We want a ready-to-fly 5-inch FPV racing quadcopter for racing halls and flying schools. They run a fleet for beginners and club pilots, hit gates and the ground every day, and pay for every repair themselves. That's why they're asking us: a damaged corner has to be back in the air within 15 minutes at the trackside, with hand tools and no soldering. They keep a small spares shelf, and want to buy single worn or broken parts from us for years, not whole assemblies. Plan on 500 craft a year, at a middle price.

It flies on the four-cell lithium packs they already own: 14.8 V, about 180 g, XT60 plug. It must also carry a pilot's 160 g action camera on its stick-on base. With both aboard I want thrust of at least five times the weight. Flights are a few minutes of hard flying with full-throttle bursts of a few seconds, in dry weather, 0 to 35 °C, often dusty. Without pack and action camera it should weigh under 450 g, and it must fit their cases, so no more than 400 mm corner to corner over the propeller tips. The pilot's camera is the common 19 mm size with M2 side threads, and must set by hand anywhere from level to 35 degrees up and stay there. Keep the usual mounts, 30.5 x 30.5 mm M3 for boards and 25.5 x 25.5 mm M2 for the video transmitter. If the radio drops out, the motors must stop.

We have a general machine shop with turning, milling, grinding, routing, sheet metal, welding and several kinds of 3D printing. Outside we use moulders, foundries, heat treaters, platers, a board assembler and the normal catalogues.

## Design

**1. What the craft has to bear**

- Flying mass at the brief's limit of payload is 413 + 180 + 160 = 753 g, or 7.4 N. Five times that is 37 N, so each rotor must give just over 9 N. I aim for 12 N and size the structure for 13 N.
- At 4 x 12 N the thrust is 48 / 0.753 = 64 N per kilogram. Pack and action camera then press with 0.34 x 64 = 22 N; I take 30 N on the top deck.
- Crashes can't be worked out honestly. I treat them as a repair problem: the outermost pieces must be cheap and come off alone.

**2. Rotor spacing: the body must pass between the propellers**

The propellers are 124.5 mm across. Their blades sweep at the height between the two decks, so the pillars that join the decks have to fit between the left and right discs. A compact square layout with a 210 mm motor diagonal leaves 148.5 - 124.5 = 24 mm there, and the end pillars, 31 mm over their outsides, would be struck. I set the motors 168 mm apart lengthwise and 164 mm crosswise. That leaves 39.5 mm between the discs, and 234.8 + 124.5 = 359 mm over the tips.

**3. Four separate arms, one spare**

A one-piece cross has fewer screws, but one broken limb scraps it and means stripping the craft. I use four arms, clamped between a 2.5 mm main plate and a 3 mm brace plate by two M3 screws each. The screws enter from below and end in nuts pressed into the main plate, so no spanner is needed under the boards. Each root has an open slot round the board screw and a flat that passes the nearby standoff's screw head by 0.35 mm. The arm therefore slides out with the electronics in place. It is the same on both faces, so one spare fits any corner.

The arm is 5 mm thick. At the outer screw the bending stress under full thrust is 13 N x 91 mm / 67 mm³ = 18 MPa. A hard landing on one foot is worse: 10 g is 74 N, which gives 74 x 91 / 67 = 100 MPa. Phenolic laminate breaks at roughly that, so the arms are glass-epoxy laminate, about three times as strong, though 23 g heavier in all and dearer. The plates are phenolic, which is lighter and cheaper. Carbon laminate would be stiffer still, but it costs more, conducts beside battery leads and screens the antennas. I accept the arms' flex: about 13 x 91³ / (3 x 18,000 x 167) = 1.1 mm at the motor under full thrust. That puts the arm's own vibration near 80 Hz, which the gyroscope's filters must cope with.

**4. Motors that come apart for repair**

Bought motors would be simpler, but a bent shaft or worn bearing often scraps the whole unit. Ours come apart at one M3 screw under the shaft: a bearing can be changed alone, and a bent shaft is pressed out of its bell's cap. A retaining compound that can be pressed apart holds the stator, since with a common glue a burnt stator would always take its base with it.

- **Need:** 12 N from this disc takes 243 W ideally, about 400 W at 60 % efficiency. At 30,000 rpm that is 0.13 N m.
- **Supply:** the motor is meant to give 0.10 N m continuously and 0.15 N m at peak. Full throttle is for bursts; how long the winding bears them is to be tested. At 3.9 mN m per ampere it draws 33 A.
- **Drive:** direct. A reducer would add mass and wear.
- **Bearings:** two 4 x 9 x 4 mm, either side of a step in an aluminium 7075 base. An O-ring preloads them with about 10 N.
- **Rotor:** an aluminium cap pressed into a steel ring of 1.2 mm wall, with fourteen bonded magnets. Teeth on the cap space them. The air gap is 0.18 mm, so the ring must run true.

**5. Propellers and feet**

Propellers are the fastest consumable, so we mould them: three blades in polycarbonate, two of each hand. An M5 flange locknut clamps each on its motor. Moulded PA6-GF30 skids share the motor screws and hold the brace plate 2 mm off the ground.

**6. A 25 mm space for the electronics**

The board screws end 21.5 mm above the main plate, so 25 mm standoffs leave 3.5 mm under the 2 mm top plate; 20 mm ones would foul.

I keep the power stage and flight controller on separate boards, so a burnt bridge doesn't cost both. They sit in silicone grommets on the 30.5 mm pattern.

Each motor has a three-pin plug taped to its arm, which removes soldering from a motor or arm change. Eight-, six- and four-way signal plugs can't be swapped. The battery leads are 12 AWG, with a 470 uF capacitor at the board. The camera's cable lies in a bow under the top plate, which gives slack for the tilt.

**7. Camera and antennas on printed mounts**

Two PETG cheeks slide over the front standoffs and are trapped between the decks. On each side one M2 screw is the pivot; the other runs in a curved slot that stops at 0 and 40 degrees. Friction under the screws holds the setting. At 40 degrees the lens rises through a notch in the top plate. A PETG holder at the tail carries both antennas clear of the body.

**8. Making, at 500 a year**

- **Routed laminate:** arms in glass-epoxy; main, brace and top plates in phenolic. Flat outlines need no tooling.
- **Turned:** standoffs in 6061-T6; flux rings from steel tube; shafts in stainless 420, then hardened and ground.
- **Turned and milled:** motor bases and bell caps in 7075-T6.
- **Injection moulded:** skids and propellers, with draft. The propeller's gate is in the bore and is drilled out.
- **Filament printed:** cheeks and tail holder.
- **Die-cut:** rubber battery pad.
- **Board assembler:** both boards, in FR4.
- **Bought:** stators, magnets, bearings, screws, nuts, plugs, capacitor, camera, transmitter, receiver, antennas and strap.

**9. Assembly**

1. Build and balance each bell, then close each motor with its O-ring, washer and end screw.
2. Press twelve nuts into the main plate. Add arms, brace plate and their screws, then the standoffs.
3. Screw on motors and skids.
4. Solder the leads and capacitor to the speed controller; fit it. Connect and tape the motor plugs.
5. Fit the flight controller, transmitter and receiver.
6. Push on the camera and tail mounts; close the top plate; add pad and strap.
7. Test without propellers, then fit them.

To change an arm: remove the propeller, untape and unplug, take out four motor screws and two arm screws, ease the board screw that still clamps the root, and slide the arm out.

**10. Check against the brief**

The model that follows has no propeller guards, no fuse and no seat for the action camera; all three must be worked out before its release.

| Target | Verdict |
|---|---|
| Under 450 g | Not shown yet: 413 g estimated as modelled, only 8 % under the limit; to be weighed with guards, fuse and camera seat, for which 450 - 413 = 37 g are left |
| 400 mm over tips | Met: 359 mm; to fit the cases, the guards may reach (400 - 359) / 2 = 20 mm past the tips |
| Thrust five times weight | To be tested: 48 / 7.4 = 6.5 expected as modelled; if guards, fuse and seat bring the craft to 450 g, 48 / 7.7 = 6.2, less what the guards cost |
| 160 g action camera | Missed for larger bases, to be tested for small ones: the deck between the screw heads and the lens notch is only about 33 x 33 mm, with a slot in it, so a larger base overhangs and needs a raised seat over the screw heads. The pilots' bases must give its size, and a fixing has to be found that lets it come off, since it hides two of the top plate's screws |
| 14.8 V pack, XT60 | Connection met; heating in bursts to be tested, since 4 x 400 W / 14.8 V = 108 A, before the motors' own losses, runs through a plug rated at 60 A; the flight controller cuts the throttle back after a time that this test gives |
| Standard board, transmitter and camera mounts | Met: 30.5 x 30.5 mm M3, 25.5 x 25.5 mm M2, and 19 mm between the cheeks with M2 screws |
| Tilt to 35 degrees | Range met: 0 to 40; hold in a crash to be tested |
| Corner repaired in 15 minutes | To be tested; six screws out and one eased, no soldering |
| Single spare parts | Partly missed: frame pieces, propellers, bearings and shafts come singly, but a burnt stator must be counted as taking its base with it until a trial shows that the compound lets it come off unharmed, yet holds when hot. We sell a small hand press with the shafts: the fit in the cap gives way at about 170 MPa x 41 mm² x 0.15 = 1,050 N, well within its reach. How true and balanced the bell runs on its new shaft is to be tested. Supply for years isn't secured: stocks or successors of the bought parts must be agreed with their makers |
| Stop on lost radio | To be tested; the controller shuts all four bridges |
| Dust, 0 to 35 °C | To be tested; motors are open |
| A few minutes of hard flying | Not shown: I reckon with a mean of 370 W, or 25 A; the buyer must tell us the packs' capacity, and flights must confirm the draw |
| Middle price | Not costed; to be worked out for 500 a year before release |

Weak spots that stay open:

- Propeller tips pass the front and rear mounts by only 3 mm, perhaps 2.4 mm at top speed. Wider spacing would cure it, at the price of longer arms; a spin test at full throttle must show whether it's needed.
- Thrust of 13 N exceeds the 10 N preload, so a rotor can lift a few hundredths of a millimetre at full throttle. The O-ring must be squeezed harder or made thicker, to give more than 13 N, and the bearings' life worked out for that.
- A crash on one foot can still break an arm, from about 30 g upward, at three times the stress of the 10 g landing. Drops must show that the arms break before the phenolic plates that clamp them.
- The speed controller relies on the propellers' wash for cooling, yet lies outside their discs. Its temperature in bursts must be measured at 35 °C; if it runs too hot, it needs a heat sink.
- Propeller guards and a fuse are needs that I have missed. Pulling the battery plug is the only full disconnect. Blades can cut beginners and bystanders: clip-on guards must shield the discs' outer sides, within the 37 g left for them, the fuse and the camera seat. A clip that holds in a crash and a rim that doesn't bend into the blades have to be worked out, and their cost in thrust must be tested. A crash can short the pack: the red lead needs a fuse that carries the bursts. Its rating must come from the currents measured in them, and the short lead must be laid anew to make room for it.

design.py (build123d, millimetres) builds the pieces and their assembly, and ends with product, the parts list, where each made piece names the folder of its shop programs. Its other words: bodies: what moves as one, the first standing still; joins: how the copies of a body hold; joints: a tree, each at 0 in the pose drawn; holds_by: the pair that keeps a setting, or hand, or load; flexible: thin and springy; stops: copies that meet at the end of a range; cables: drawn only; order: each copy with the way it comes from, and how far; show: about six seconds of the product at work; carries: the load of its use; yearly: how many are made in a year; spec: the ratings, loads, sizes and flows of such a product; drives: what moves each axis; tools: tool points with their payload; balances: it walks, flies, swims or balances. Part 1 of 2:

FILE: design.py
"""5-inch freestyle FPV quadcopter. The nose points to +x, the left side is +y, the skids stand on z = 0."""

from math import acos, atan2, cos, degrees, hypot, radians, sin, tan

from build123d import *


# ---- Screw holes
M3, M3_CLEAR, M3_CORE, M3_PITCH = 3, 3.2, 2.5, 0.5
M2, M2_CLEAR, M2_PITCH = 2, 2.2, 0.4
M5, M5_PITCH = 5, 0.8
SINK_D, SINK_H = 6.72, 1.86  # head of an ISO 10642 M3 screw
PRESS_NUT_HOLE, PRESS_NUT_D, PRESS_NUT_H, PRESS_NUT_SHANK = 4.2, 5.6, 1.5, 1.5  # M3 broaching nut for laminate
GRIP = 0.04  # by how much a shrunk sleeve, a plug or a gripping rib is tight

# ---- Levels
SKID_H, ARM_T, DECK_T, STANDOFF_H, TOP_T, PAD_T = 5, 5, 2.5, 25, 2, 3
ARM_TOP = SKID_H + ARM_T
DECK_TOP = ARM_TOP + DECK_T
ROOF = DECK_TOP + STANDOFF_H
ROOF_TOP = ROOF + TOP_T
BRACE_T = 3
BRACE_Z = SKID_H - BRACE_T

MOTOR_X, MOTOR_Y = 84, 82
ARM_L, ARM_ANGLE = hypot(MOTOR_X, MOTOR_Y), degrees(atan2(MOTOR_Y, MOTOR_X))
END_POST, MID_POST = (80, 13), (32, 13.5)
STACK = 30.5  # standard 30.5 x 30.5 stack
ARM_BOLTS = [(23, 14), (6.5, 15)]
MOTOR_PCD, SHAFT_RELIEF = 16, 7  # standard 16 x 16 motor foot
ROOT_W, ROOT_GAP, ROOT_START, FORK_W = 21, 0.1, 4, 3.4  # forked roots that butt together
ROOT_FLAT = 9.5  # on this side the root slides out past the head of the middle standoff's screw
NECK_W, NECK_AT = 12.5, 100
ARM_HEAD = [(111, 14, 12), (135, 17.5, 4), (139.5, 9, 4), (123.5, -16.5, 13), (110, -13.5, 10)]  # along, across, radius
NECK_R, ARM_CHAMFER, PLATE_CHAMFER = 18, 0.5, 0.3
BODY_HALF_L, BODY_HALF_W, CORNER_R = 83.5, 16.5, 3.5
DECK_WAIST, DECK_LOBE, DECK_FLARE = (0, 16.5, 5), (9, 22, 6), (35, BODY_HALF_W, 30)
BRACE_SIDE = [(0, 17.5, 4), (8, 20.5, 6), (22, 20.5, 6), (29, 15.5, 4), (24, 0, 8)]
CENTRE_HOLE = 14
TOP_HALF_W, TOP_BULGE_AT = 17, 40
NOTCH_X, NOTCH_HALF_W, NOTCH_MOUTH, NOTCH_R = 68, 7, 9, 2.5
TAIL_SLOT_X, TAIL_SLOTS_Y, TAIL_SLOT = -75.5, (-7, -3, 3, 7), (6, 1.8)
NOSE_SLOT_X, NOSE_SLOT = 40.5, (10, 2)
TIE_SLOT_AT, TIE_SLOT = (50, 7), (12, 2)
STANDOFF_D, STANDOFF_CHAMFER = 5, 0.2
STANDOFF_THREAD, STANDOFF_DRILL = 7.5, 9.5
SKID_D, SKID_DRAFT, SKID_EDGE = 23, 3, 0.8
SKID_FLOOR, SKID_RECESS = 2, 6.6  # the motor screws engage 3 mm and stop 0.5 short of the thread's end
SKID_POCKET_D, SKID_POCKET_R, SKID_POCKET_H, SKID_CORNER = 3, 8.2, 3, 0.4

# ---- Battery pad and strap
PAD_X, PAD_L, PAD_W, PAD_SCOOP, PAD_SCOOP_R = -21, 83, 31, 8, 18
PAD_NOTCH_PITCH, PAD_NOTCH_W, PAD_NOTCH_DEPTH = PAD_X + MID_POST[0], 7, 5.5  # one pair of notches lies round the top plate's screws
STRAP_X, STRAP_W, STRAP_T, STRAP_END_R = -16, 16, 1.5, 4
STITCH_Y, STITCH_BOX, STITCH_W, STITCH_H = 20.5, 12, 0.6, 0.3
BUCKLE_WIRE, BUCKLE_TOP, BUCKLE_FOOT = 2, (39, 46), (33.5, 32)

# ---- Motor 2306, heights from the top of the arm
STATOR_D, STATOR_H, STATOR_Z, TEETH = 23, 6, 5.1, 12
TUBE_D, YOKE_D, TOOTH_W, SHOE_T, SLOT_MOUTH, GLUE_GAP = 11, 13.6, 2, 0.7, 1.4, 0.04
COIL_R, COIL_END, COIL_GAP, COIL_CORNER = (7, 10.5), 1.2, 0.1, 1.4  # the coils fill the slots; copper is 60 % of their room
COIL_TURNS, COIL_RIPPLE = 3, 0.15  # of the outer layer
BEARING_BORE, BEARING_D, BEARING_W, INNER_RING_D, OUTER_RING_BORE = 4, 9, 4, 5.6, 5.9  # 684
BEARING_Z, BEARING_SEAT, STEP_BORE = (2, 7.5), BEARING_D - 0.01, 8
TUBE_TOP = BEARING_Z[1] + BEARING_W
FOOT_H, FOOT_W, BASE_HUB_D, SHOULDER_D, FOOT_FILLET = 3.5, 6, 14, 12.6, 2
BELL_D, RING_Z, RING_H = 28, 4.5, 8
RING_BORE = 25.6  # a wall of 1.2 carries the magnets' flux under the steel's knee
MAGNETS, MAGNET_T, MAGNET_H, MAGNET_ARC = 14, 1.1, 7, 19
COMB_H, POCKET_ARC = 1.2, MAGNET_ARC + 0.3  # the cap's teeth reach down between the magnets and set their pitch
SPIGOT_D, PUTTY_H = RING_BORE + 0.09, 2  # the cap is pressed into the ring and centres it
CAP_BORE, CAP_UNDER, CAP_RIM, SEAT_Z, SEAT_D, CONE_D, CAP_EDGE = 24, 12.7, 14, 15.7, 11, 24.4, 0.4
SPOKES, SPOKE_W, WINDOW_D, WINDOW_R, SPOKE_LAG = 3, 3, 24, 1.6, 14
SHAFT_TOP, SHAFT_THREAD, SHAFT_CHAMFER = 30.5, 10, 0.5
CAP_SEAT, PRESS, SLIP, END_THREAD, LEAD_IN = 5.2, 0.03, 0.01, 5, 0.3
COLLAR_D, COLLAR_T, SEAT_LEAD, SHIM_T = 7, 0.7, 0.2, 0.5
O_RING_CORD, O_RING_ROOM = 0.8, 0.64  # squeezed a fifth, it takes up the scatter and preloads the bearings with about 10 N
SHAFT_FOOT = BEARING_Z[0] - O_RING_ROOM  # the end screw and its washer seat on the shaft
WIRE_D, WIRE_PITCH, LEAD_Z = 1.8, 1.9, 1.6  # 20 AWG silicone wire
LEAD_OUT, LEAD_SLEEVE = (-10.3, -8.3), (-23, -12)

# ---- Propeller 4.9 x 3.7 x 3
BLADES, PROP_D, HUB_D, HUB_H, HUB_BORE, HUB_DRAFT = 3, 124.5, 13, 6.5, 5.1, 1
CAMBER, ROOT_BLEND = 0.05, 1.5
EDGE_LAND = 0.6
BLADE = [  # radius, leading edge (across, high), trailing edge (across, high), thickness
    (4, (3.6, 4.8), (-3.2, 1.4), 3.2),
    (10, (6.6, 6.5), (-3.6, 0.8), 2.6),
    (16, (8.4, 7.1), (-3.1, 0.5), 2.1),
    (22, (9.2, 6.9), (-2.1, 0.6), 1.7),
    (28, (9.6, 6.4), (-1.2, 0.8), 1.6),
    (34, (9.6, 5.8), (-0.6, 1.1), 1.5),
    (40, (9.4, 5.1), (-0.2, 1.3), 1.4),
    (46, (8.9, 4.4), (0, 1.4), 1.4),
    (52, (7.9, 3.8), (0, 1.5), 1.3),
    (57, (6.6, 3.2), (-0.1, 1.5), 1.3),
    (60, (5.1, 2.7), (-0.3, 1.4), 1.3),
    (PROP_D / 2, (2, 2), (-0.5, 1.3), 1.2),
]
AEROFOIL = [(0, 0), (0.1, 0.7), (0.3, 1), (0.55, 0.85), (0.8, 0.45), (1, 0)]  # share of chord, share of thickness
NUT_FLATS, NUT_FLANGE_D, NUT_FLANGE_H, NUT_HEX_H, NUT_H = 8, 11.8, 1.2, 4.4, 7.1  # DIN 6926 M5

# ---- Motor plugs, MR30
PLUG_FROM, PLUG_L, PLUG_W, PLUG_H, PLUG_R, PLUG_PITCH, PLUG_NOSE = 60, 23, 11.8, 5.3, 1.5, 3.5, 5
TAPE_L, TAPE_T = 18, 0.3
PLUG_GROOVE_AT, PLUG_GROOVE_W, PLUG_GROOVE = 3.5, 2.4, 0.4  # finger grooves, which crease the tape

# ---- Stack
BOARD_T, GROMMET_HOLE, GROMMET_D, GROMMET_FLANGE, SPACER_D, SPACER_H = 1.6, 4, 6.2, 1.8, 5, 4
STACK_WASHER_D, STACK_WASHER_T = 6, 1
LOCKNUT_FLATS, LOCKNUT_HEX_H, LOCKNUT_H = 5.5, 2.4, 4  # ISO 10511 M3
GROMMET_H = BOARD_T + 2 * GROMMET_FLANGE
ESC_GROMMET_Z = DECK_TOP + PRESS_NUT_H + STACK_WASHER_T
FC_GROMMET_Z = ESC_GROMMET_Z + GROMMET_H + SPACER_H
ESC_Z, FC_Z = ESC_GROMMET_Z + GROMMET_FLANGE, FC_GROMMET_Z + GROMMET_FLANGE
ESC_TOP, FC_TOP = ESC_Z + BOARD_T, FC_Z + BOARD_T
ESC_L, ESC_W, ESC_TAB, FC_SIZE, BOARD_R = 45, 41, (17, 4.5), 37, 3
PHASE_PAD_X, PHASE_PADS_Y = 20.3, (2.9, 8.7, 14.5)
BATTERY_PAD, LEAD_HOLE = (4, -22), 3.7
SH_H, SH_DEPTH, SH_WALL, SH_PLUG_OUT = 2.9, 4.3, 0.5, 1.5  # JST SH, 1 mm pitch
ESC_SOCKET_Y, FC_SOCKET_AT, VIDEO_SOCKET_Y, RADIO_SOCKET_Y = 18.5, 18, 6.5, -5.5
LINK_PINS, VIDEO_PINS, RADIO_PINS = 8, 6, 4  # each lead has a plug of its own width, so that none fits another's socket
HARNESS_R, HARNESS_TWIST = 1.2, 60  # the ring that its eight wires lie on, and their turn from point to point
SIGNAL_D, COAX_D = 0.8, 1.1

# ---- Battery lead
LEAD_D = 4.3  # 12 AWG silicone wire
CAN_D, CAN_H, CAN_Y, CAN_Z, CAN_LEG_D, CAN_PITCH, CAN_LEG_X, SHRINK_T = 10, 16, -30.2, 18, 0.8, 5, 7, 0.3
CAN_BEAD, LEG_SLEEVE_D, LEG_BEND = 2.2, 1.4, 0.8
XT60_W, XT60_H, XT60_L, XT60_PITCH, COVER_L, COVER_WALL, COVER_LAP = 15.5, 8, 16, 7.2, 9, 0.7, 2
COVER_GROOVES, COVER_GROOVE = (2, 4, 6), (1, 0.3)
XT60_AT, XT60_YAW, XT60_PITCH_UP = (-5, 3.5, 54.5), 22, -3

# ---- Camera, standard 19 mm micro size
CAMERA_PIVOT, CAMERA_TILT, TILT_MOST = (66.5, 0, 29.3), 10, 40
CAMERA_W, CAMERA_BACK, CAMERA_FRONT, CAMERA_SCREW_GAP = 19, 8, 4.5, 6
CAMERA_THREAD = 3  # in brass inserts
CAMERA_LEAD_Z, CAMERA_LEAD_BOW = 33, 12  # its cable lies in a bow over the stack, which gives the slack for the tilt
LENS_D, LENS_NECK, LENS_L, LENS_FRONT, LENS_GLASS = 13, 10.5, 4.5, 14.5, 7

SLEEVE_D, SLEEVE_BORE = 7.8, 5.3
RIB_R, RIB_L, RIB_CREST, RIB_Z = 1, 2, 0.1, (3, 12)  # two rings of three ribs in each sleeve grip its standoff
CHEEK_T, CHEEK_R, CHEEK_SLEEVE_H, CHEEK_SLOPE, CHEEK_RECESS, CHEEK_RECESS_T = 3, 8, 16, 25, 12, 0.6
WEB_T, WEB_FOOT, WEB_HOLE, WEB_HOLE_AT, TAIL_STEP, TAIL_UPPER_D = 3, 4.5, 3, (6, 25), 15, 7.3
WEB_ARCH = 3.5
MAST_ROOT_Z, MAST_ANGLE, MAST_L, MAST_D, MAST_BORE, MAST_BLEND = 28, 35, 30, 7, 3.5, 1.5
CUP_D, CUP_L, CUP_CONE = 17, 11, 4
ANTENNA_D, ANTENNA_L, ANTENNA_OUT = 13.2, 13.5, 4
CUP_PLAY, STEM_D, STEM_L = 0.3, 3.6, 16
LUG_BORE, LUG_MOUTH, LUG_THROAT, LUG_FLARE, STRUT_BORE = 3.8, 3.4, 1.2, 30, 3
DIPOLE_AT, STRUT_ROOT_Z, STRUT_D, LUG_D, LUG_W = (-96, 0, 13.5), 21, 6.5, 9, 13
DIPOLE_L, DIPOLE_HUB, DIPOLE_TIP, DIPOLE_WIRE = 55, (4, 20), (3.4, 8), 1.2

# ---- Video transmitter and receiver
VTX_X, VTX_SIZE, VTX_H, VTX_FIN, VTX_FINS, VTX_FIN_PITCH = -55.5, 32.5, 8, 1.5, 9, 2.5
VTX_SEAM_Z, VTX_SEAM, VTX_HEAD_D = 4, 0.3, 3
VTX_HOLES, VTX_THREAD = 25.5, 4  # standard 25.5 x 25.5 mount
RX_AT, RX_L, RX_W, RX_H, RX_TAPE = (-57, -6), 18, 11, 3, 1

ON_FLOOR = (Align.CENTER, Align.CENTER, Align.MIN)
HANGING = (Align.CENTER, Align.CENTER, Align.MAX)
CORNERS = [(-1, -1), (1, -1), (1, 1), (-1, 1)]  # rotors 1 to 4: rear right, front right, front left, rear left


def four(x, y):
    return [(sx * x, sy * y) for sx, sy in CORNERS]


def polar(r, angle):
    return r * cos(radians(angle)), r * sin(radians(angle))


def on_arm(x, y):
    """A place in the front left quarter, measured along and across its arm."""
    return polar(hypot(x, y), ARM_ANGLE - degrees(atan2(y, x)))


def arm_half_width(along):
    return ROOT_W / 2 - (ROOT_W - NECK_W) / 2 * (along - ROOT_W / 2) / (NECK_AT - ROOT_W / 2)


def outline(corners):
    """A face through corners (x, y, radius)."""
    face = Face(Wire.make_polygon([c[:2] for c in corners]))
    for x, y, r in corners:
        if r:
            face = face.fillet_2d(r, [face.vertices().sort_by_distance((x, y, 0))[0]])
    return face if face.normal_at().Z > 0 else -face


def both_sides(side):
    """The corners of the left side, followed by their twins on the right."""
    return side + [(x, -y, r) for x, y, r in reversed(side) if y]


def both_ends(quarter):
    """The corners of the front left quarter from the waist forward, with their twins behind."""
    return [(-x, y, r) for x, y, r in reversed(quarter) if x] + quarter


def turned(profile):
    """A half section (radius, height), ready to be revolved about z."""
    return Face(Wire.make_polygon([(r, 0, z) for r, z in profile]))


def sector(inner, outer, arc):
    """A piece of a ring that lies evenly about +x."""
    a, b = ([polar(r, way * arc / 2) for way in (-1, 0, 1)] for r in (inner, outer))
    return Face(Wire([Edge.make_three_point_arc(*b), Edge.make_line(b[2], a[2]), Edge.make_three_point_arc(*a[::-1]), Edge.make_line(a[0], b[0])]))


def top_rim(part):
    return part.faces().sort_by(Axis.Z)[-1].outer_wire().edges()


POSTS = four(*END_POST) + four(*MID_POST)
STACK_HOLES = four(STACK / 2, STACK / 2)
BOLT_HOLES = [p for bolt in ARM_BOLTS for p in four(*bolt)]
VTX_SCREWS = [(VTX_X + x, y) for x, y in four(VTX_HOLES / 2, VTX_HOLES / 2)]
MOTOR_HOLES = [polar(MOTOR_PCD / 2, 45 + 90 * k) for k in range(4)]
ARM_HOLES = [on_arm(*bolt) for bolt in ARM_BOLTS] + [(ARM_L + x, y) for x, y in MOTOR_HOLES]


# ======== Frame
def make_arm():
    inner = lambda y: ((y + ROOT_GAP) / tan(radians(ARM_ANGLE)), y)
    outer = lambda y: ((y + ROOT_GAP) * tan(radians(ARM_ANGLE)), -y)
    fork_x, fork_y = on_arm(STACK / 2, STACK / 2)
    flat_end = ROOT_W / 2 + (NECK_AT - ROOT_W / 2) * (ROOT_W - 2 * ROOT_FLAT) / (ROOT_W - NECK_W)
    with BuildPart() as arm:
        with BuildSketch():
            add(outline([(*inner(ROOT_START), 0), (*inner(ROOT_FLAT), 0), (flat_end, ROOT_FLAT, 0), (NECK_AT, NECK_W / 2, NECK_R), *ARM_HEAD,
                         (NECK_AT, -NECK_W / 2, NECK_R), (*outer(ROOT_W / 2), 0), (*outer(ROOT_START), 0)]))
            with Locations((0, fork_y)):
                SlotCenterToCenter(2 * fork_x, FORK_W, mode=Mode.SUBTRACT)
        extrude(amount=ARM_T / 2, both=True)
        chamfer([e for face in arm.faces().filter_by(Plane.XY) for e in face.edges()], ARM_CHAMFER)
        with Locations(*ARM_HOLES):
            Hole(M3_CLEAR / 2)
        with Locations((ARM_L, 0)):
            Hole(SHAFT_RELIEF / 2)
    return arm.part


def make_main_plate():
    with BuildPart() as plate:
        extrude(outline(both_sides(both_ends([DECK_WAIST, DECK_LOBE, DECK_FLARE, (BODY_HALF_L, BODY_HALF_W, CORNER_R)]))), DECK_T)
        chamfer(top_rim(plate), PLATE_CHAMFER)
        with BuildSketch():
            with Locations(*[(TIE_SLOT_AT[0], way * TIE_SLOT_AT[1]) for way in (1, -1)]):
                SlotOverall(*TIE_SLOT)
        extrude(amount=DECK_T, mode=Mode.SUBTRACT)
        with Locations(*POSTS):
            Hole(M3_CLEAR / 2)
        with Locations(*STACK_HOLES, *BOLT_HOLES):
            Hole(PRESS_NUT_HOLE / 2)
        with Locations(*VTX_SCREWS):
            Hole(M2_CLEAR / 2)
        Hole(CENTRE_HOLE / 2)
    return plate.part


def make_brace_plate():
    """Its countersunk face, here on top, looks at the ground; the skids stand 2 mm below it."""
    with BuildPart() as plate:
        extrude(outline(both_sides(both_ends(BRACE_SIDE))), BRACE_T)
        with Locations(*[(x, y, BRACE_T) for x, y in STACK_HOLES + BOLT_HOLES]):
            CounterSinkHole(M3_CLEAR / 2, SINK_D / 2, counter_sink_angle=90)
        Hole(CENTRE_HOLE / 2)
    return plate.part


def make_top_plate():
    side = [(-BODY_HALF_L, BODY_HALF_W, CORNER_R), (TOP_BULGE_AT, TOP_HALF_W, 0), (BODY_HALF_L + 0.5, BODY_HALF_W, CORNER_R),
            (BODY_HALF_L + 0.5, NOTCH_MOUTH, CORNER_R), (NOTCH_X, NOTCH_HALF_W, NOTCH_R)]
    with BuildPart() as plate:
        extrude(outline(both_sides(side)), TOP_T)
        chamfer(top_rim(plate), PLATE_CHAMFER)
        with BuildSketch():
            with Locations(*[(TAIL_SLOT_X, y) for y in TAIL_SLOTS_Y]):
                SlotOverall(*TAIL_SLOT)
            with Locations((NOSE_SLOT_X, 0)):
                SlotOverall(*NOSE_SLOT, rotation=90)
        extrude(amount=TOP_T, mode=Mode.SUBTRACT)
        with Locations(*POSTS):
            Hole(M3_CLEAR / 2)
    return plate.part


def make_standoff():
    point = M3_CORE / 2 / tan(radians(59))
    hole = [(0, 0), (M3 / 2, 0), (M3 / 2, STANDOFF_THREAD), (M3_CORE / 2, STANDOFF_THREAD), (M3_CORE / 2, STANDOFF_DRILL), (0, STANDOFF_DRILL + point)]
    with BuildPart() as post:
        Cylinder(STANDOFF_D / 2, STANDOFF_H, align=ON_FLOOR)
        chamfer(post.edges().filter_by(GeomType.CIRCLE), STANDOFF_CHAMFER)
        revolve(turned(hole), mode=Mode.SUBTRACT)
        revolve(turned([(r, STANDOFF_H - z) for r, z in hole]), mode=Mode.SUBTRACT)
    return post.part


def make_skid():
    """Its face against the arm is z = 0; the screw heads lie in four open recesses."""
    with BuildPart() as skid:
        Cone(SKID_D / 2 - SKID_H * tan(radians(SKID_DRAFT)), SKID_D / 2, SKID_H, align=HANGING)
        fillet(skid.edges().sort_by(Axis.Z)[0], SKID_EDGE)
        with BuildSketch(Plane.XY.offset(-SKID_FLOOR)):
            with PolarLocations(MOTOR_PCD, 4, 45):
                SlotCenterToCenter(MOTOR_PCD, SKID_RECESS)
        extrude(amount=-SKID_H, taper=-SKID_DRAFT, mode=Mode.SUBTRACT)
        Cone(SHAFT_RELIEF / 2 + SKID_H * tan(radians(1)), SHAFT_RELIEF / 2, SKID_H, align=HANGING, mode=Mode.SUBTRACT)
        with PolarLocations(SKID_POCKET_R, 4):
            Cone(SKID_POCKET_D / 2 - SKID_POCKET_H * tan(radians(SKID_DRAFT)), SKID_POCKET_D / 2, SKID_POCKET_H, align=HANGING, mode=Mode.SUBTRACT)
        floors = skid.faces().filter_by(Plane.XY).filter_by_position(Axis.Z, -SKID_POCKET_H - 0.1, -SKID_FLOOR + 0.1)
        fillet([e for face in floors for e in face.edges() if hypot((e @ 0.5).X, (e @ 0.5).Y) < SKID_D / 2 - 0.5], SKID_CORNER)
        with Locations(*MOTOR_HOLES):
            Hole(M3_CLEAR / 2 + 0.1)
    return skid.part


def make_battery_pad():
    with BuildPart() as pad:
        with BuildSketch() as plan:
            Rectangle(PAD_L, PAD_W)
            with Locations(*[(way * (PAD_L / 2 - PAD_SCOOP + PAD_SCOOP_R), 0) for way in (1, -1)]):
                Circle(PAD_SCOOP_R, mode=Mode.SUBTRACT)
            with Locations(*four(PAD_NOTCH_PITCH, PAD_W / 2), *four(2 * PAD_NOTCH_PITCH, PAD_W / 2)):
                SlotOverall(2 * PAD_NOTCH_DEPTH, PAD_NOTCH_W, rotation=90, mode=Mode.SUBTRACT)
            fillet(plan.vertices().filter_by(lambda v: abs(v.Y) > PAD_W / 2 - 0.1 and abs(v.X) < PAD_L / 3), 1.5)
            fillet(plan.vertices().filter_by(lambda v: abs(v.X) > PAD_L / 3 and abs(v.Y) < PAD_W / 2 - 0.1), 0.5)
        extrude(amount=PAD_T)
    return pad.part


# ======== Motor
def make_motor_base():
    lower, upper = BEARING_Z
    tube = (TUBE_D - GLUE_GAP) / 2
    with BuildPart() as base:
        with BuildSketch() as feet:
            Circle(BASE_HUB_D / 2)
            for angle in (45, -45):
                SlotCenterToCenter(MOTOR_PCD, FOOT_W, rotation=angle)
            fillet(feet.vertices().filter_by(lambda v: abs(hypot(v.X, v.Y) - BASE_HUB_D / 2) < 0.01 and min(abs(v.X), abs(v.Y)) > 0.1), FOOT_FILLET)
        extrude(amount=FOOT_H)
        revolve(turned([(0, FOOT_H), (SHOULDER_D / 2, FOOT_H), (SHOULDER_D / 2, STATOR_Z), (tube, STATOR_Z), (tube, TUBE_TOP - LEAD_IN), (tube - LEAD_IN, TUBE_TOP), (0, TUBE_TOP)]))
        seat = BEARING_SEAT / 2
        revolve(turned([(0, 0), (seat + LEAD_IN, 0), (seat, LEAD_IN), (seat, lower + BEARING_W), (STEP_BORE / 2, lower + BEARING_W), (STEP_BORE / 2, upper),
                        (seat, upper), (seat, TUBE_TOP - LEAD_IN), (seat + LEAD_IN, TUBE_TOP), (0, TUBE_TOP)]), mode=Mode.SUBTRACT)
        with Locations(*MOTOR_HOLES):
            Cylinder(M3 / 2, FOOT_H, align=ON_FLOOR, mode=Mode.SUBTRACT)
    return base.part


def make_stator_core():
    with BuildPart() as core:
        with BuildSketch():
            Circle(STATOR_D / 2)
            Circle(STATOR_D / 2 - SHOE_T, mode=Mode.SUBTRACT)
            with PolarLocations(STATOR_D / 2, TEETH, 180 / TEETH):
                Rectangle(4 * SHOE_T, SLOT_MOUTH, mode=Mode.SUBTRACT)
            with PolarLocations((STATOR_D - SHOE_T) / 4, TEETH):
                Rectangle((STATOR_D - SHOE_T) / 2, TOOTH_W)
            Circle(YOKE_D / 2)
            Circle(TUBE_D / 2, mode=Mode.SUBTRACT)
        extrude(amount=STATOR_H)
    return core.part


def make_winding():
    """Twelve coils, the ring of links under them, and the three ends that go out to the leads."""
    end, steps = COIL_END, 2 * COIL_TURNS
    with BuildPart() as coil:
        for k in range(steps + 1):
            r, dip = COIL_R[0] + (COIL_R[1] - COIL_R[0]) * k / steps, COIL_RIPPLE * (1 - k % 2)
            with BuildSketch(Plane.YZ.offset(r)):
                with Locations((0, STATOR_H / 2)):
                    RectangleRounded(2 * r * tan(radians(180 / TEETH)) - COIL_GAP - dip, STATOR_H + 2 * (end - dip), COIL_CORNER)
        loft(ruled=True)
        Box(STATOR_D, TOOTH_W, STATOR_H, align=ON_FLOOR, mode=Mode.SUBTRACT)
    with BuildPart() as winding:
        with PolarLocations(0, TEETH):
            add(coil.part)
        revolve(turned([(COIL_R[0] + 0.5, -end + 0.2), (COIL_R[0] + 1.5, -end + 0.2), (COIL_R[0] + 1.5, -0.2), (COIL_R[0] + 0.5, -0.2)]))
        with Locations((sum(LEAD_OUT) / 2, 0, -end + 0.5)):
            Box(LEAD_OUT[1] - LEAD_OUT[0], 3 * WIRE_PITCH, STATOR_Z - end + 0.5 - LEAD_Z + WIRE_D / 2, align=HANGING)
    return winding.part


def make_ring(outer, bore, height):
    with BuildPart() as ring:
        Cylinder(outer / 2, height, align=ON_FLOOR)
        Hole(bore / 2)
    return ring.part


def make_flux_ring():
    with BuildPart() as ring:
        add(make_ring(BELL_D, RING_BORE, RING_H))
        chamfer(ring.faces().sort_by(Axis.Z)[-1].inner_wires()[0].edges(), LEAD_IN)
    return ring.part


def make_magnet():
    outer = (RING_BORE - GLUE_GAP) / 2
    with BuildPart() as magnet:
        extrude(sector(outer - MAGNET_T, outer, MAGNET_ARC), MAGNET_H)
    return magnet.part


def make_balancing_putty():
    """A dab between two magnets; the balancing machine gives its place and size for each bell."""
    with BuildPart() as putty:
        extrude(sector(CAP_BORE / 2, RING_BORE / 2, 360 / MAGNETS - MAGNET_ARC), PUTTY_H)
    return putty.part


def make_o_ring():
    with BuildPart() as ring:
        Torus((BEARING_BORE + O_RING_CORD) / 2, O_RING_CORD / 2)
    return ring.part


def bell_windows():
    with BuildSketch() as windows:
        Circle(WINDOW_D / 2)
        Circle(SEAT_D / 2, mode=Mode.SUBTRACT)
        with PolarLocations(BELL_D / 4, SPOKES):
            Rectangle(BELL_D / 2, SPOKE_W, mode=Mode.SUBTRACT)
        fillet(windows.vertices(), WINDOW_R)
    return windows.sketch


def make_bell_cap():
    ring_top, spigot_foot, spigot = RING_Z + RING_H, RING_Z + MAGNET_H - COMB_H, SPIGOT_D / 2
    with BuildPart() as cap:
        revolve(turned([(CAP_SEAT / 2, CAP_UNDER + LEAD_IN), (CAP_SEAT / 2 + LEAD_IN, CAP_UNDER), (CAP_BORE / 2, CAP_UNDER), (CAP_BORE / 2, spigot_foot),
                        (spigot - LEAD_IN, spigot_foot), (spigot, spigot_foot + LEAD_IN), (spigot, ring_top), (BELL_D / 2, ring_top), (BELL_D / 2, CAP_RIM - CAP_EDGE),
                        (BELL_D / 2 - CAP_EDGE, CAP_RIM), (CONE_D / 2, CAP_RIM), (SEAT_D / 2, SEAT_Z), (CAP_SEAT / 2, SEAT_Z)]))
        extrude(bell_windows(), SEAT_Z, mode=Mode.SUBTRACT)
        with BuildSketch(Plane.XY.offset(spigot_foot)):
            with PolarLocations(0, MAGNETS):
                add(sector(CAP_BORE / 2 - 1, BELL_D / 2, POCKET_ARC))
        extrude(amount=COMB_H, mode=Mode.SUBTRACT)
    return cap.part


def make_motor_shaft():
    """Hollow, with the M5 propeller thread on top and an M3 thread below."""
    foot, journal, seat = SHAFT_FOOT, (BEARING_BORE - SLIP) / 2, (CAP_SEAT + PRESS) / 2
    with BuildPart() as shaft:
        revolve(turned([(M3 / 2, foot), (journal - 0.15, foot), (journal, foot + LEAD_IN), (journal, TUBE_TOP), (INNER_RING_D / 2, TUBE_TOP),
                        (INNER_RING_D / 2, CAP_UNDER - COLLAR_T), (COLLAR_D / 2, CAP_UNDER - COLLAR_T), (COLLAR_D / 2, CAP_UNDER), (seat, CAP_UNDER),
                        (seat, SEAT_Z - SEAT_LEAD), (M5 / 2, SEAT_Z), (M5 / 2, SHAFT_TOP - SHAFT_CHAMFER), (M5 / 2 - SHAFT_CHAMFER, SHAFT_TOP),
                        (M3_CORE / 2, SHAFT_TOP), (M3_CORE / 2, foot + END_THREAD), (M3 / 2, foot + END_THREAD)]))
    return shaft.part


def make_lead_sleeve():
    with BuildPart() as sleeve:
        with BuildSketch(Plane.YZ):
            SlotCenterToCenter(2 * WIRE_PITCH, 2 * LEAD_Z)
            SlotCenterToCenter(2 * WIRE_PITCH, WIRE_D + 0.2, mode=Mode.SUBTRACT)
        extrude(amount=LEAD_SLEEVE[1] - LEAD_SLEEVE[0])
    return sleeve.part


# ======== Propellers
def mean_line(row, share, hand):
    """The point of a blade section that lies a share of the chord behind the leading edge."""
    radius, (y0, z0), (y1, z1), _ = row
    return Vector(radius, hand * (y0 + (y1 - y0) * share), z0 + (z1 - z0) * share + 4 * CAMBER * (y0 - y1) * share * (1 - share))


def blade_section(row, hand):
    _, (y0, z0), (y1, z1), thickness = row
    upright = thickness * hypot(y0 - y1, z0 - z1) / (y0 - y1)
    back, face = ([mean_line(row, s, hand) + Vector(0, 0, way * (EDGE_LAND + (upright - EDGE_LAND) * t) / 2) for s, t in AEROFOIL] for way in (1, -1))
    shares = [s for s, _ in AEROFOIL]
    return Face(Wire([Edge.make_spline(back, parameters=shares), Edge.make_line(back[-1], face[-1]), Edge.make_spline(face, parameters=shares), Edge.make_line(face[0], back[0])]))


def make_propeller(hand):
    """hand 1 turns anticlockwise from above, -1 clockwise."""
    hub_r = lambda z: HUB_D / 2 - z * tan(radians(HUB_DRAFT))
    low, high = -2 * ROOT_BLEND, HUB_H + 2 * ROOT_BLEND
    on_hub = lambda p: abs(hypot(p.X, p.Y) - hub_r(p.Z)) < 0.01 and low + 1 < p.Z < high - 1
    with BuildPart() as blade:  # with its share of the hub
        loft([blade_section(row, hand) for row in BLADE])
        with Locations(Pos(0, 0, low) * Rot(0, 0, 180)):
            Cone(hub_r(low), hub_r(high), high - low, align=ON_FLOOR)
        fillet(blade.edges().filter_by(lambda e: all(on_hub(e @ t) for t in (0, 0.5, 1))), ROOT_BLEND)
        revolve(turned([(0, HUB_H), (HUB_D / 2 + ROOT_BLEND / 2, HUB_H), (HUB_D / 2 + 2 * ROOT_BLEND, high), (0, high)]), mode=Mode.SUBTRACT)
        extrude(sector(HUB_BORE / 2, PROP_D, 360 / BLADES), high, dir=(0, 0, 1), mode=Mode.INTERSECT)
    with BuildPart() as propeller:
        with PolarLocations(0, BLADES):
            add(blade.part)
    return propeller.part


def make_propeller_ccw():
    return make_propeller(1)


def make_propeller_cw():
    return make_propeller(-1)


# ======== Printed mounts
def sleeve_bore():
    """The room for a standoff, less the ribs that grip it; they taper at both ends."""
    with BuildPart() as rib:
        revolve(turned([(0, -RIB_L), (RIB_R * 0.7, -RIB_L), (RIB_R, -RIB_L / 2), (RIB_R, RIB_L / 2), (RIB_R * 0.7, RIB_L), (0, RIB_L)]))
    with BuildPart() as bore:
        Cylinder(SLEEVE_BORE / 2, STANDOFF_H, align=ON_FLOOR)
        with Locations(*[(0, 0, z) for z in RIB_Z]):
            with PolarLocations(STANDOFF_D / 2 + RIB_R - RIB_CREST, 3, 90):
                add(rib.part, mode=Mode.SUBTRACT)
        Cylinder((STANDOFF_D - GRIP) / 2, STANDOFF_H, align=ON_FLOOR)
    return bore.part


def make_camera_cheek(side):
    """In the frame's coordinates; side 1 is the left one."""
    px, _, pz = CAMERA_PIVOT
    post_x, post_y = END_POST
    drop = polar(CAMERA_SCREW_GAP / 2, CAMERA_TILT - 90)
    cx, cz = px + drop[0], pz + drop[1]
    inside, bore = Plane.XZ.offset(-CAMERA_W / 2), sleeve_bore()
    with BuildPart() as cheek:
        with Locations((post_x, post_y, DECK_TOP)):
            Cylinder(SLEEVE_D / 2, STANDOFF_H, align=ON_FLOOR)
        split(bisect_by=Plane((post_x, 0, DECK_TOP + CHEEK_SLEEVE_H), z_dir=(sin(radians(CHEEK_SLOPE)), 0, cos(radians(CHEEK_SLOPE)))), keep=Keep.BOTTOM)
        with BuildSketch(inside):
            add(outline([(post_x - 1, DECK_TOP, 0), (post_x - 1, ROOF, 0), (cx + 3, ROOF, 6), (cx - CHEEK_R, cz + 6, CHEEK_R), (cx - CHEEK_R, cz - CHEEK_R + 1, CHEEK_R - 1),
                         (post_x - 4, cz - CHEEK_R - 1, 4), (post_x - 3, DECK_TOP, 0)]))
        extrude(amount=-CHEEK_T)
        split(bisect_by=inside, keep=Keep.BOTTOM)
        with Locations((post_x, post_y, DECK_TOP)):
            add(bore, mode=Mode.SUBTRACT)
        with BuildSketch(inside.offset(-CHEEK_T)):
            with Locations((cx, cz)):
                Circle(CHEEK_RECESS / 2)
        extrude(amount=CHEEK_RECESS_T, mode=Mode.SUBTRACT)
        spare = degrees((M2_CLEAR - M2) / 2 / CAMERA_SCREW_GAP)
        with BuildSketch(inside):
            with BuildLine(mode=Mode.PRIVATE) as track:
                CenterArc((px, pz), CAMERA_SCREW_GAP, spare - 90, TILT_MOST - 2 * spare)
            SlotArc(track.line.edge(), M2_CLEAR)
            with Locations((px, pz)):
                Circle(M2_CLEAR / 2)
        extrude(amount=-CHEEK_T, mode=Mode.SUBTRACT)
        if side < 0:
            mirror(about=Plane.XZ, mode=Mode.REPLACE)
    return cheek.part


def make_left_cheek():
    return make_camera_cheek(1)


def make_right_cheek():
    return make_camera_cheek(-1)


MAST = Plane((-END_POST[0], 0, MAST_ROOT_Z), x_dir=(0, 1, 0), z_dir=(-cos(radians(MAST_ANGLE)), 0, sin(radians(MAST_ANGLE))))
STRUT_RUN = Vector(DIPOLE_AT) - Vector(-END_POST[0], 0, STRUT_ROOT_Z)
STRUT = Plane((-END_POST[0], 0, STRUT_ROOT_Z), x_dir=(0, 1, 0), z_dir=STRUT_RUN)
ANTENNA_SEAT = MAST_L + ANTENNA_OUT - ANTENNA_L


def make_tail_holder():
    """In the frame's coordinates: two sleeves, a web, the mast with its cup, and the strut that holds the dipole."""
    post_x, post_y = -END_POST[0], END_POST[1]
    posts, bore = [(post_x, way * post_y, DECK_TOP) for way in (1, -1)], sleeve_bore()
    lip = LUG_MOUTH / 2 + (LUG_D / 2 - LUG_THROAT) * tan(radians(LUG_FLARE))
    mouth = both_sides([(0, LUG_MOUTH / 2, 0), (LUG_THROAT, LUG_MOUTH / 2, 0), (LUG_D / 2, lip, 0)])
    with BuildPart() as mast:
        revolve(turned([(0, -MAST_D), (MAST_D / 2, -MAST_D), (MAST_D / 2, MAST_L - CUP_L - CUP_CONE), (CUP_D / 2, MAST_L - CUP_L), (CUP_D / 2, MAST_L), (0, MAST_L)]))
        rims = mast.edges().filter_by(GeomType.CIRCLE).sort_by(Axis.Z)
        fillet(rims[1:3], 2.5)
        fillet(mast.edges().filter_by(GeomType.CIRCLE).sort_by(Axis.Z)[-1], 0.6)
    with BuildPart() as holder:
        add(MAST * mast.part)
        split(bisect_by=Plane.YZ.offset(post_x), keep=Keep.BOTTOM)
        with BuildSketch(Plane.YZ.offset(post_x)):
            with Locations((0, DECK_TOP + STANDOFF_H / 2)):
                Rectangle(2 * post_y, STANDOFF_H)
            with Locations((0, DECK_TOP)):
                RectangleRounded(2 * post_y - SLEEVE_D + 1, 2 * WEB_FOOT, WEB_ARCH, mode=Mode.SUBTRACT)
        extrude(amount=WEB_T / 2, both=True)
        fillet(holder.faces().filter_by(Plane.YZ).sort_by(Axis.X)[0].inner_wires()[0].edges(), MAST_BLEND)
        with Locations(STRUT):
            Cylinder(STRUT_D / 2, STRUT_RUN.length, align=ON_FLOOR)
        with Locations(DIPOLE_AT):
            Cylinder(LUG_D / 2, LUG_W, rotation=(90, 0, 0))
        with Locations(*posts):
            Cylinder(SLEEVE_D / 2, TAIL_STEP, align=ON_FLOOR)
            Cylinder(TAIL_UPPER_D / 2, STANDOFF_H, align=ON_FLOOR)
            add(bore, mode=Mode.SUBTRACT)
        with Locations(MAST):
            Cylinder(MAST_BORE / 2, 2 * MAST_L, mode=Mode.SUBTRACT)
        with Locations(MAST.offset(ANTENNA_SEAT)):
            Cylinder((ANTENNA_D + CUP_PLAY) / 2, ANTENNA_L, align=ON_FLOOR, mode=Mode.SUBTRACT)
        with Locations(STRUT):
            Cylinder(STRUT_BORE / 2, 2 * STRUT_RUN.length, mode=Mode.SUBTRACT)
        with Locations(DIPOLE_AT):
            Cylinder(LUG_BORE / 2, LUG_W, rotation=(90, 0, 0), mode=Mode.SUBTRACT)
        with BuildSketch(Plane(DIPOLE_AT, x_dir=STRUT_RUN, z_dir=(0, 1, 0))):
            add(outline(mouth))  # the dipole's hub snaps in here, behind its lead
        extrude(amount=LUG_W, both=True, mode=Mode.SUBTRACT)
        with Locations(*[(post_x, way * WEB_HOLE_AT[0], WEB_HOLE_AT[1]) for way in (1, -1)]):
            Cylinder(WEB_HOLE / 2, WEB_T, rotation=(0, 90, 0), mode=Mode.SUBTRACT)
    return holder.part


# ======== Boards
def make_speed_controller():
    tab_w, tab_l = ESC_TAB
    half = [(tab_w / 2, -ESC_W / 2 - tab_l, 1), (tab_w / 2, -ESC_W / 2, 1), (ESC_L / 2, -ESC_W / 2, BOARD_R), (ESC_L / 2, ESC_W / 2, BOARD_R)]
    with BuildPart() as board:
        extrude(outline(half + [(-x, y, r) for x, y, r in reversed(half)]), BOARD_T)
        with Locations(*STACK_HOLES):
            Hole(GROMMET_HOLE / 2)
        with Locations(*[(way * BATTERY_PAD[0], BATTERY_PAD[1]) for way in (1, -1)]):
            Hole(LEAD_HOLE / 2)
    return board.part


def make_flight_controller():
    with BuildPart() as board:
        with BuildSketch():
            RectangleRounded(FC_SIZE, FC_SIZE, BOARD_R)
        extrude(amount=BOARD_T)
        with Locations(*STACK_HOLES):
            Hole(GROMMET_HOLE / 2)
    return board.part


# ======== Bought parts
def make_button_screw(d, length):
    """ISO 7380."""
    head_d, head_h, key = {M3: (5.7, 1.65, 2), M2: (3.5, 1.3, 1.3)}[d]
    with BuildPart() as screw:
        with BuildSketch(Plane.XZ):
            with BuildLine():
                Polyline((0.4 * head_d / 2, head_h), (0, head_h), (0, -length), (0.38 * d, -length), (d / 2, 0.12 * d - length), (d / 2, 0), (head_d / 2, 0), (head_d / 2, 0.15 * head_h))
                RadiusArc((head_d / 2, 0.15 * head_h), (0.4 * head_d / 2, head_h), -0.5 * head_d)
            make_face()
        revolve(axis=Axis.Z)
        with BuildSketch(Plane.XY.offset(head_h)):
            RegularPolygon(key / 2, 6, major_radius=False)
        extrude(amount=-0.65 * head_h, mode=Mode.SUBTRACT)
    return screw.part


def make_countersunk_screw(length):
    """ISO 10642 M3."""
    with BuildPart() as screw:
        revolve(turned([(0, 0), (0, -length), (0.4 * M3, -length), (M3 / 2, 0.1 * M3 - length), (M3 / 2, -SINK_H), (SINK_D / 2, 0)]))
        with BuildSketch():
            RegularPolygon(2 / 2, 6, major_radius=False)
        extrude(amount=-0.7 * SINK_H, mode=Mode.SUBTRACT)
    return screw.part


def make_press_nut():
    with BuildPart() as nut:
        Cylinder(PRESS_NUT_D / 2, PRESS_NUT_H, align=ON_FLOOR)
        Cylinder(PRESS_NUT_HOLE / 2 + GRIP, PRESS_NUT_SHANK, align=HANGING)  # its knurl, 4.7 over the teeth, cuts its own splines in the laminate
        chamfer(nut.faces().sort_by(Axis.Z)[0].edges(), LEAD_IN)
        Hole(M3 / 2)
    return nut.part


def make_stack_nut():
    with BuildPart() as nut:
        with BuildSketch():
            RegularPolygon(LOCKNUT_FLATS / 2, 6, major_radius=False)
        extrude(amount=LOCKNUT_HEX_H)
        Cylinder(LOCKNUT_FLATS / 2 - 0.15, LOCKNUT_H, align=ON_FLOOR)
        fillet(top_rim(nut), 0.4)
        Hole(M3 / 2)
    return nut.part


def make_propeller_nut():
    with BuildPart() as nut:
        with BuildSketch():
            RegularPolygon(NUT_FLATS / 2, 6, major_radius=False)
        extrude(amount=NUT_HEX_H)
        revolve(turned([(0, 0), (NUT_FLANGE_D / 2, 0), (NUT_FLANGE_D / 2, NUT_FLANGE_H / 2), (NUT_FLATS / 2 - 0.2, 1.5 * NUT_FLANGE_H), (NUT_FLATS / 2 - 0.2, NUT_H), (0, NUT_H)]))
        fillet(top_rim(nut), 0.9)
        Hole(M5 / 2)
    return nut.part


def make_grommet():
    """As it sits, with its flanges squeezed a tenth."""
    with BuildPart() as grommet:
        Cylinder(GROMMET_D / 2, GROMMET_H, align=ON_FLOOR)
        fillet(grommet.edges().filter_by(GeomType.CIRCLE), 0.5)
        with Locations((0, 0, GROMMET_FLANGE)):
            add(make_ring(2 * GROMMET_D, GROMMET_HOLE, BOARD_T), mode=Mode.SUBTRACT)
        Hole(M3 / 2 + 0.05)
    return grommet.part


def make_motor_plug(male):
    """Half of a three-pin MR30 pair, along x from the face where the two meet; the male's shroud takes the female's nose."""
    way = 1 if male else -1
    with BuildPart() as plug:
        with BuildSketch(Plane.YZ):
            RectangleRounded(PLUG_W, PLUG_H, PLUG_R)
        extrude(amount=way * PLUG_L / 2)
        chamfer(plug.faces().sort_by(Axis.X)[-male].edges(), 0.4)
        with BuildSketch(Plane.XZ):
            with Locations((way * PLUG_GROOVE_AT, PLUG_H / 2), (way * PLUG_GROOVE_AT, -PLUG_H / 2)):
                Polygon((PLUG_GROOVE_W / 2, 0), (0, PLUG_GROOVE), (-PLUG_GROOVE_W / 2, 0), (0, -PLUG_GROOVE))
        extrude(amount=PLUG_W, both=True, mode=Mode.SUBTRACT)
        with BuildSketch(Plane.YZ) as nose:
            Rectangle(PLUG_W - 1.6, PLUG_H - 1.6 - GRIP * male)
            chamfer(nose.vertices().group_by(Axis.X)[0], 1.2)
        extrude(amount=PLUG_NOSE, mode=Mode.SUBTRACT if male else Mode.ADD)
        with BuildSketch(Plane.YZ.offset(way * PLUG_L / 2)):
            with GridLocations(PLUG_PITCH, 0, 3, 1):
                Circle(WIRE_D / 2 + 0.2)
        extrude(amount=-way, mode=Mode.SUBTRACT)
    return plug.part


def make_plug_tape():
    """Wound round arm and plug, in the arm's direction; z = 0 is the top of the arm."""
    def wrap(along, dip, grow):
        half, plug = arm_half_width(along) + grow, PLUG_W / 2 + grow
        side = [(half, -ARM_T - grow, ARM_CHAMFER + grow), (half, 0, 2 + grow), (plug, PLUG_H - dip + grow, PLUG_R - 0.5 + grow)]
        return Plane.YZ.offset(along) * outline(side + [(-y, z, r) for y, z, r in reversed(side)])

    half = [(PLUG_GROOVE_AT - PLUG_GROOVE_W / 2, 0), (PLUG_GROOVE_AT, PLUG_GROOVE), (PLUG_GROOVE_AT + PLUG_GROOVE_W / 2, 0), (TAPE_L / 2, 0)]
    stations = sorted((PLUG_FROM + PLUG_L / 2 + way * x, dip) for x, dip in half for way in (-1, 1))
    with BuildPart() as tape:
        loft([wrap(*station, TAPE_T) for station in stations], ruled=True)
        loft([wrap(*station, 0) for station in stations], ruled=True, mode=Mode.SUBTRACT)
    return tape.part


def make_sh_socket(pins):
    """JST SH side-entry header: its mouth lies at y = 0 and faces +y."""
    with BuildPart() as socket:
        Box(pins + 2, SH_DEPTH, SH_H, align=(Align.CENTER, Align.MAX, Align.MIN))
        with Locations((0, 0, SH_WALL)):
            Box(pins + 1, SH_DEPTH - 1, SH_H - 2 * SH_WALL, align=(Align.CENTER, Align.MAX, Align.MIN), mode=Mode.SUBTRACT)
    return socket.part


def make_sh_plug(pins):
    with BuildPart() as plug:
        with Locations((0, 0, SH_WALL)):
            Box(pins + 1 + GRIP, SH_DEPTH - 1, SH_H - 2 * SH_WALL, align=(Align.CENTER, Align.MAX, Align.MIN))
            Box(pins + 2, SH_PLUG_OUT, SH_H - 2 * SH_WALL, align=(Align.CENTER, Align.MIN, Align.MIN))
    return plug.part


LEG_RUN = Vector(CAN_LEG_X - CAN_PITCH / 2, BATTERY_PAD[1] - 0.5 - CAN_Y)
LEG_DROP = CAN_Z - ESC_Z + CAN_LEG_D / 2
LEGS = [Plane((way * CAN_PITCH / 2, CAN_Y, CAN_Z), x_dir=(way * LEG_RUN.X, LEG_RUN.Y, 0), z_dir=(0, 0, 1)).location for way in (1, -1)]


def bent_leg(d, length, bore=0):
    """Down from the can's seal, then along +x."""
    with BuildPart() as leg:
        with BuildLine() as way:
            FilletPolyline((0, 0, 0), (0, 0, -LEG_DROP), (length, 0, -LEG_DROP), radius=LEG_BEND)
        with BuildSketch():
            Circle(d / 2)
            if bore:
                Circle(bore / 2, mode=Mode.SUBTRACT)
        sweep(path=way.line)
    return leg.part

def make_capacitor():
    """In the frame's coordinates; its legs are bent to pads under the speed controller."""
    leg = bent_leg(CAN_LEG_D, LEG_RUN.length)
    with BuildPart() as capacitor:
        with Locations((0, CAN_Y, CAN_Z)):
            Cylinder(CAN_D / 2, CAN_H, align=ON_FLOOR)
        fillet(capacitor.edges().filter_by(GeomType.CIRCLE), 0.7)
        with Locations((0, CAN_Y, CAN_Z + CAN_BEAD)):
            Torus(CAN_D / 2 + 0.3, 0.8, mode=Mode.SUBTRACT)  # the bead that holds the seal
        with Locations((0, CAN_Y, CAN_Z + CAN_H)):
            for angle in (0, 90):
                Box(0.7 * CAN_D, 0.3, 0.4, rotation=(0, 0, angle), mode=Mode.SUBTRACT)
        with Locations(*LEGS):
            add(leg)
    return capacitor.part


def make_leg_sleeve():
    """It covers a leg from the can's seal to the board's edge."""
    to_board = (-ESC_W / 2 - ESC_TAB[1] - CAN_Y) * LEG_RUN.length / LEG_RUN.Y
    return bent_leg(LEG_SLEEVE_D, to_board - LEG_SLEEVE_D / 3, CAN_LEG_D)


def belt(circles):
    """The face inside a band that is drawn tight round circles (x, y, radius), listed anticlockwise."""
    leave = [degrees(atan2(b[1] - a[1], b[0] - a[0]) - acos((a[2] - b[2]) / hypot(b[0] - a[0], b[1] - a[1]))) for a, b in zip(circles, circles[1:] + circles[:1])]
    at = lambda c, angle: Vector(*c[:2]) + Vector(*polar(c[2], angle))
    edges = []
    for k, circle in enumerate(circles):
        come, go = leave[k - 1], leave[k]
        edges.append(Edge.make_three_point_arc(at(circle, come), at(circle, come + (go - come) % 360 / 2), at(circle, go)))
        edges.append(Edge.make_line(at(circle, go), at(circles[(k + 1) % len(circles)], go)))
    return Face(Wire(edges))


def make_capacitor_sleeve():
    x, y = BATTERY_PAD
    inside = [(0, CAN_Y, CAN_D / 2 - GRIP), (x, y, LEAD_D / 2 + 0.1), (-x, y, LEAD_D / 2 + 0.1)]
    with BuildPart() as sleeve:
        with BuildSketch(Plane.XY.offset(CAN_Z)):
            add(belt([(x, y, r + SHRINK_T) for x, y, r in inside]))
            add(belt(inside), mode=Mode.SUBTRACT)
        extrude(amount=CAN_H)
        with Locations((0, CAN_Y + CAN_D / 3, ESC_TOP + 1)):
            Box(2 * CAN_D, 2 * CAN_D, CAN_H, align=(Align.CENTER, Align.MIN, Align.MAX), mode=Mode.SUBTRACT)  # it rides up over the board's tab
    return sleeve.part


def xt60_section(grow):
    w, h = XT60_W / 2 + grow, XT60_H / 2 + grow
    return outline([(w, -h, 0.8 + grow), (w, h, 0.8 + grow), (2.5 - w, h, 1), (-w, h - 2.5, 1), (-w, 2.5 - h, 1), (2.5 - w, -h, 1)])


def make_battery_plug():
    """XT60 male, along z from the back of its cover."""
    start = COVER_L - COVER_LAP
    with BuildPart() as plug:
        extrude(Plane.XY.offset(start) * xt60_section(0), XT60_L)
        extrude(Plane.XY.offset(start + XT60_L) * xt60_section(-0.7), -XT60_L / 2, mode=Mode.SUBTRACT)
        with Locations(*[(way * XT60_PITCH / 2, 0, 2) for way in (1, -1)]):
            Cylinder(3.5 / 2, start + XT60_L - 3, align=ON_FLOOR)
    return plug.part


def make_plug_cover():
    with BuildPart() as cover:
        extrude(xt60_section(COVER_WALL), COVER_L)
        fillet(cover.faces().sort_by(Axis.Z)[0].edges(), 0.8)
        extrude(Plane.XY.offset(COVER_L) * xt60_section(0), -COVER_LAP, mode=Mode.SUBTRACT)
        with Locations(*[(0, way * (XT60_H / 2 + COVER_WALL), z) for z in COVER_GROOVES for way in (1, -1)]):
            Box(2 * XT60_W, 2 * COVER_GROOVE[1], COVER_GROOVE[0], mode=Mode.SUBTRACT)  # between the grip's ribs
        with GridLocations(XT60_PITCH, 0, 2, 1):
            Hole(LEAD_D / 2 + 0.25)
    return cover.part


def band(points):
    """A strip of webbing seen from the nose, along a curve through points (y, z)."""
    middle = Edge.make_spline([Vector(*p) for p in points])
    steps = [k / (4 * len(points)) for k in range(4 * len(points) + 1)]
    left, right = ([middle @ t + (middle % t).cross(Vector(0, 0, way * STRAP_T / 2)) for t in steps] for way in (1, -1))
    return Face(Wire([Edge.make_spline(left), Edge.make_line(left[-1], right[-1]), Edge.make_spline(right), Edge.make_line(right[0], left[0])]))


def make_strap():
    """Sewn round the foot of the buckle, it runs under the top plate, over the plug, through the buckle and back onto itself."""
    under, eye = ROOF - STRAP_T / 2, (BUCKLE_WIRE + STRAP_T) / 2
    (ty, tz), (fy, fz) = BUCKLE_TOP, BUCKLE_FOOT
    arch = [(-TOP_HALF_W - 3, ROOF + 2), (-20, 46), (-16.5, 54), (-8, 60.3), (4, 62.8), (16, 62), (26, 58), (ty - 1.4, tz - 1)]
    flap = [(ty + 1.4, tz + 1), (34, 56), (26, 61.5), (16, 63.6), (4, 64.2), (-8.6, 61.5), (-17.5, 54.8), (-21.4, 46)]
    tab = [(-4, 63.2), (8, 65.2), (20, 65.5), (31, 64.8)]
    with BuildPart() as free_end:
        extrude(Plane.YZ * band(flap), STRAP_W / 2, both=True)
        fillet(free_end.faces().sort_by_distance((0, *flap[-1]))[0].edges().sort_by(SortBy.LENGTH)[:2], STRAP_END_R)
    with BuildPart() as stitch:
        with BuildSketch():
            with Locations((0, STITCH_Y)):
                Rectangle(STITCH_BOX + STITCH_W, STITCH_BOX + STITCH_W)
                Rectangle(STITCH_BOX - STITCH_W, STITCH_BOX - STITCH_W, mode=Mode.SUBTRACT)
                for angle in (45, -45):
                    Rectangle(hypot(STITCH_BOX, STITCH_BOX), STITCH_W, rotation=angle)
        extrude(amount=2 * ROOF)
        extrude(Plane.YZ * band([(y, z + STITCH_H) for y, z in tab]), STRAP_W / 2, both=True, mode=Mode.INTERSECT)
    with BuildPart() as strap:
        with BuildSketch(Plane.YZ):
            with Locations((0, under)):
                Rectangle(2 * TOP_HALF_W, STRAP_T)
            add(band([(-TOP_HALF_W + 0.5, under), (-TOP_HALF_W - 1.8, under + 0.8), *arch]))
            add(band(tab))
            add(band([(TOP_HALF_W - 0.5, under), (22, under - 0.2), (28, fz + 3.5), (fy + 0.6, fz + eye - 0.1)]))
            add(band([(21, under - 1), (27, fz + 1), (fy - 0.6, fz - eye + 0.1)]))
            with Locations(BUCKLE_TOP, BUCKLE_FOOT):
                Circle(BUCKLE_WIRE / 2 + STRAP_T + 0.1)
                Circle(BUCKLE_WIRE / 2 + 0.05, mode=Mode.SUBTRACT)
        extrude(amount=STRAP_W / 2, both=True)
        add([free_end.part, stitch.part])
    return strap.part


BUCKLE_RUN = Vector(0, *BUCKLE_TOP) - Vector(0, *BUCKLE_FOOT)


def make_buckle():
    with BuildPart() as buckle:
        with BuildSketch(mode=Mode.PRIVATE) as plan:
            RectangleRounded(STRAP_W + 2 * BUCKLE_WIRE + 1, BUCKLE_RUN.length, BUCKLE_WIRE + 0.3)
        path = plan.wire()
        with BuildSketch(Plane(path @ 0, z_dir=path % 0)):
            Circle(BUCKLE_WIRE / 2)
        sweep(path=path)
    return buckle.part


LENS_AXIS = Plane((0, 0, -CAMERA_SCREW_GAP / 2), x_dir=(0, 1, 0), z_dir=(1, 0, 0))
CAMERA_HOLES = [Plane((0, way * CAMERA_W / 2, z), z_dir=(0, way, 0)) for way in (1, -1) for z in (0, -CAMERA_SCREW_GAP)]


def make_camera():
    """It looks along +x; the origin lies on its pivot."""
    with BuildPart() as camera:
        with BuildSketch(LENS_AXIS.offset(-CAMERA_BACK)):
            RectangleRounded(CAMERA_W, CAMERA_W, 2)
        extrude(amount=CAMERA_BACK + CAMERA_FRONT)
        chamfer(camera.faces().sort_by(Axis.X)[-1].edges(), 1.2)
        with Locations(LENS_AXIS.offset(CAMERA_FRONT)):
            Cylinder(LENS_D / 2 - 0.3, 1.5, align=ON_FLOOR)
        with Locations(LENS_AXIS):
            Cylinder(LENS_NECK / 2, LENS_FRONT, align=ON_FLOOR, mode=Mode.SUBTRACT)
        with Locations(*CAMERA_HOLES):
            Cylinder(M2 / 2, CAMERA_THREAD + 0.8, align=HANGING, mode=Mode.SUBTRACT)
    return camera.part


def make_lens():
    back, neck = LENS_FRONT - LENS_L, LENS_NECK / 2
    rings = [point for z in (back - 3.4, back - 2) for point in ((neck, z), (neck + 0.8, z), (neck + 0.8, z + 0.8), (neck, z + 0.8))]
    with BuildPart() as lens:
        revolve(turned([(0, 0), (neck, 0), *rings, (neck, back - 0.6), (LENS_D / 2, back),
                        (LENS_D / 2, LENS_FRONT - 0.3), (LENS_D / 2 - 0.3, LENS_FRONT), (LENS_GLASS / 2 + 0.4, LENS_FRONT), (LENS_GLASS / 2, LENS_FRONT - 1.2), (0, LENS_FRONT - 1.2)]))
        with Locations((0, 0, LENS_FRONT - 0.3 - LENS_GLASS / 2)):
            Sphere(LENS_GLASS / 2)
    return lens.part
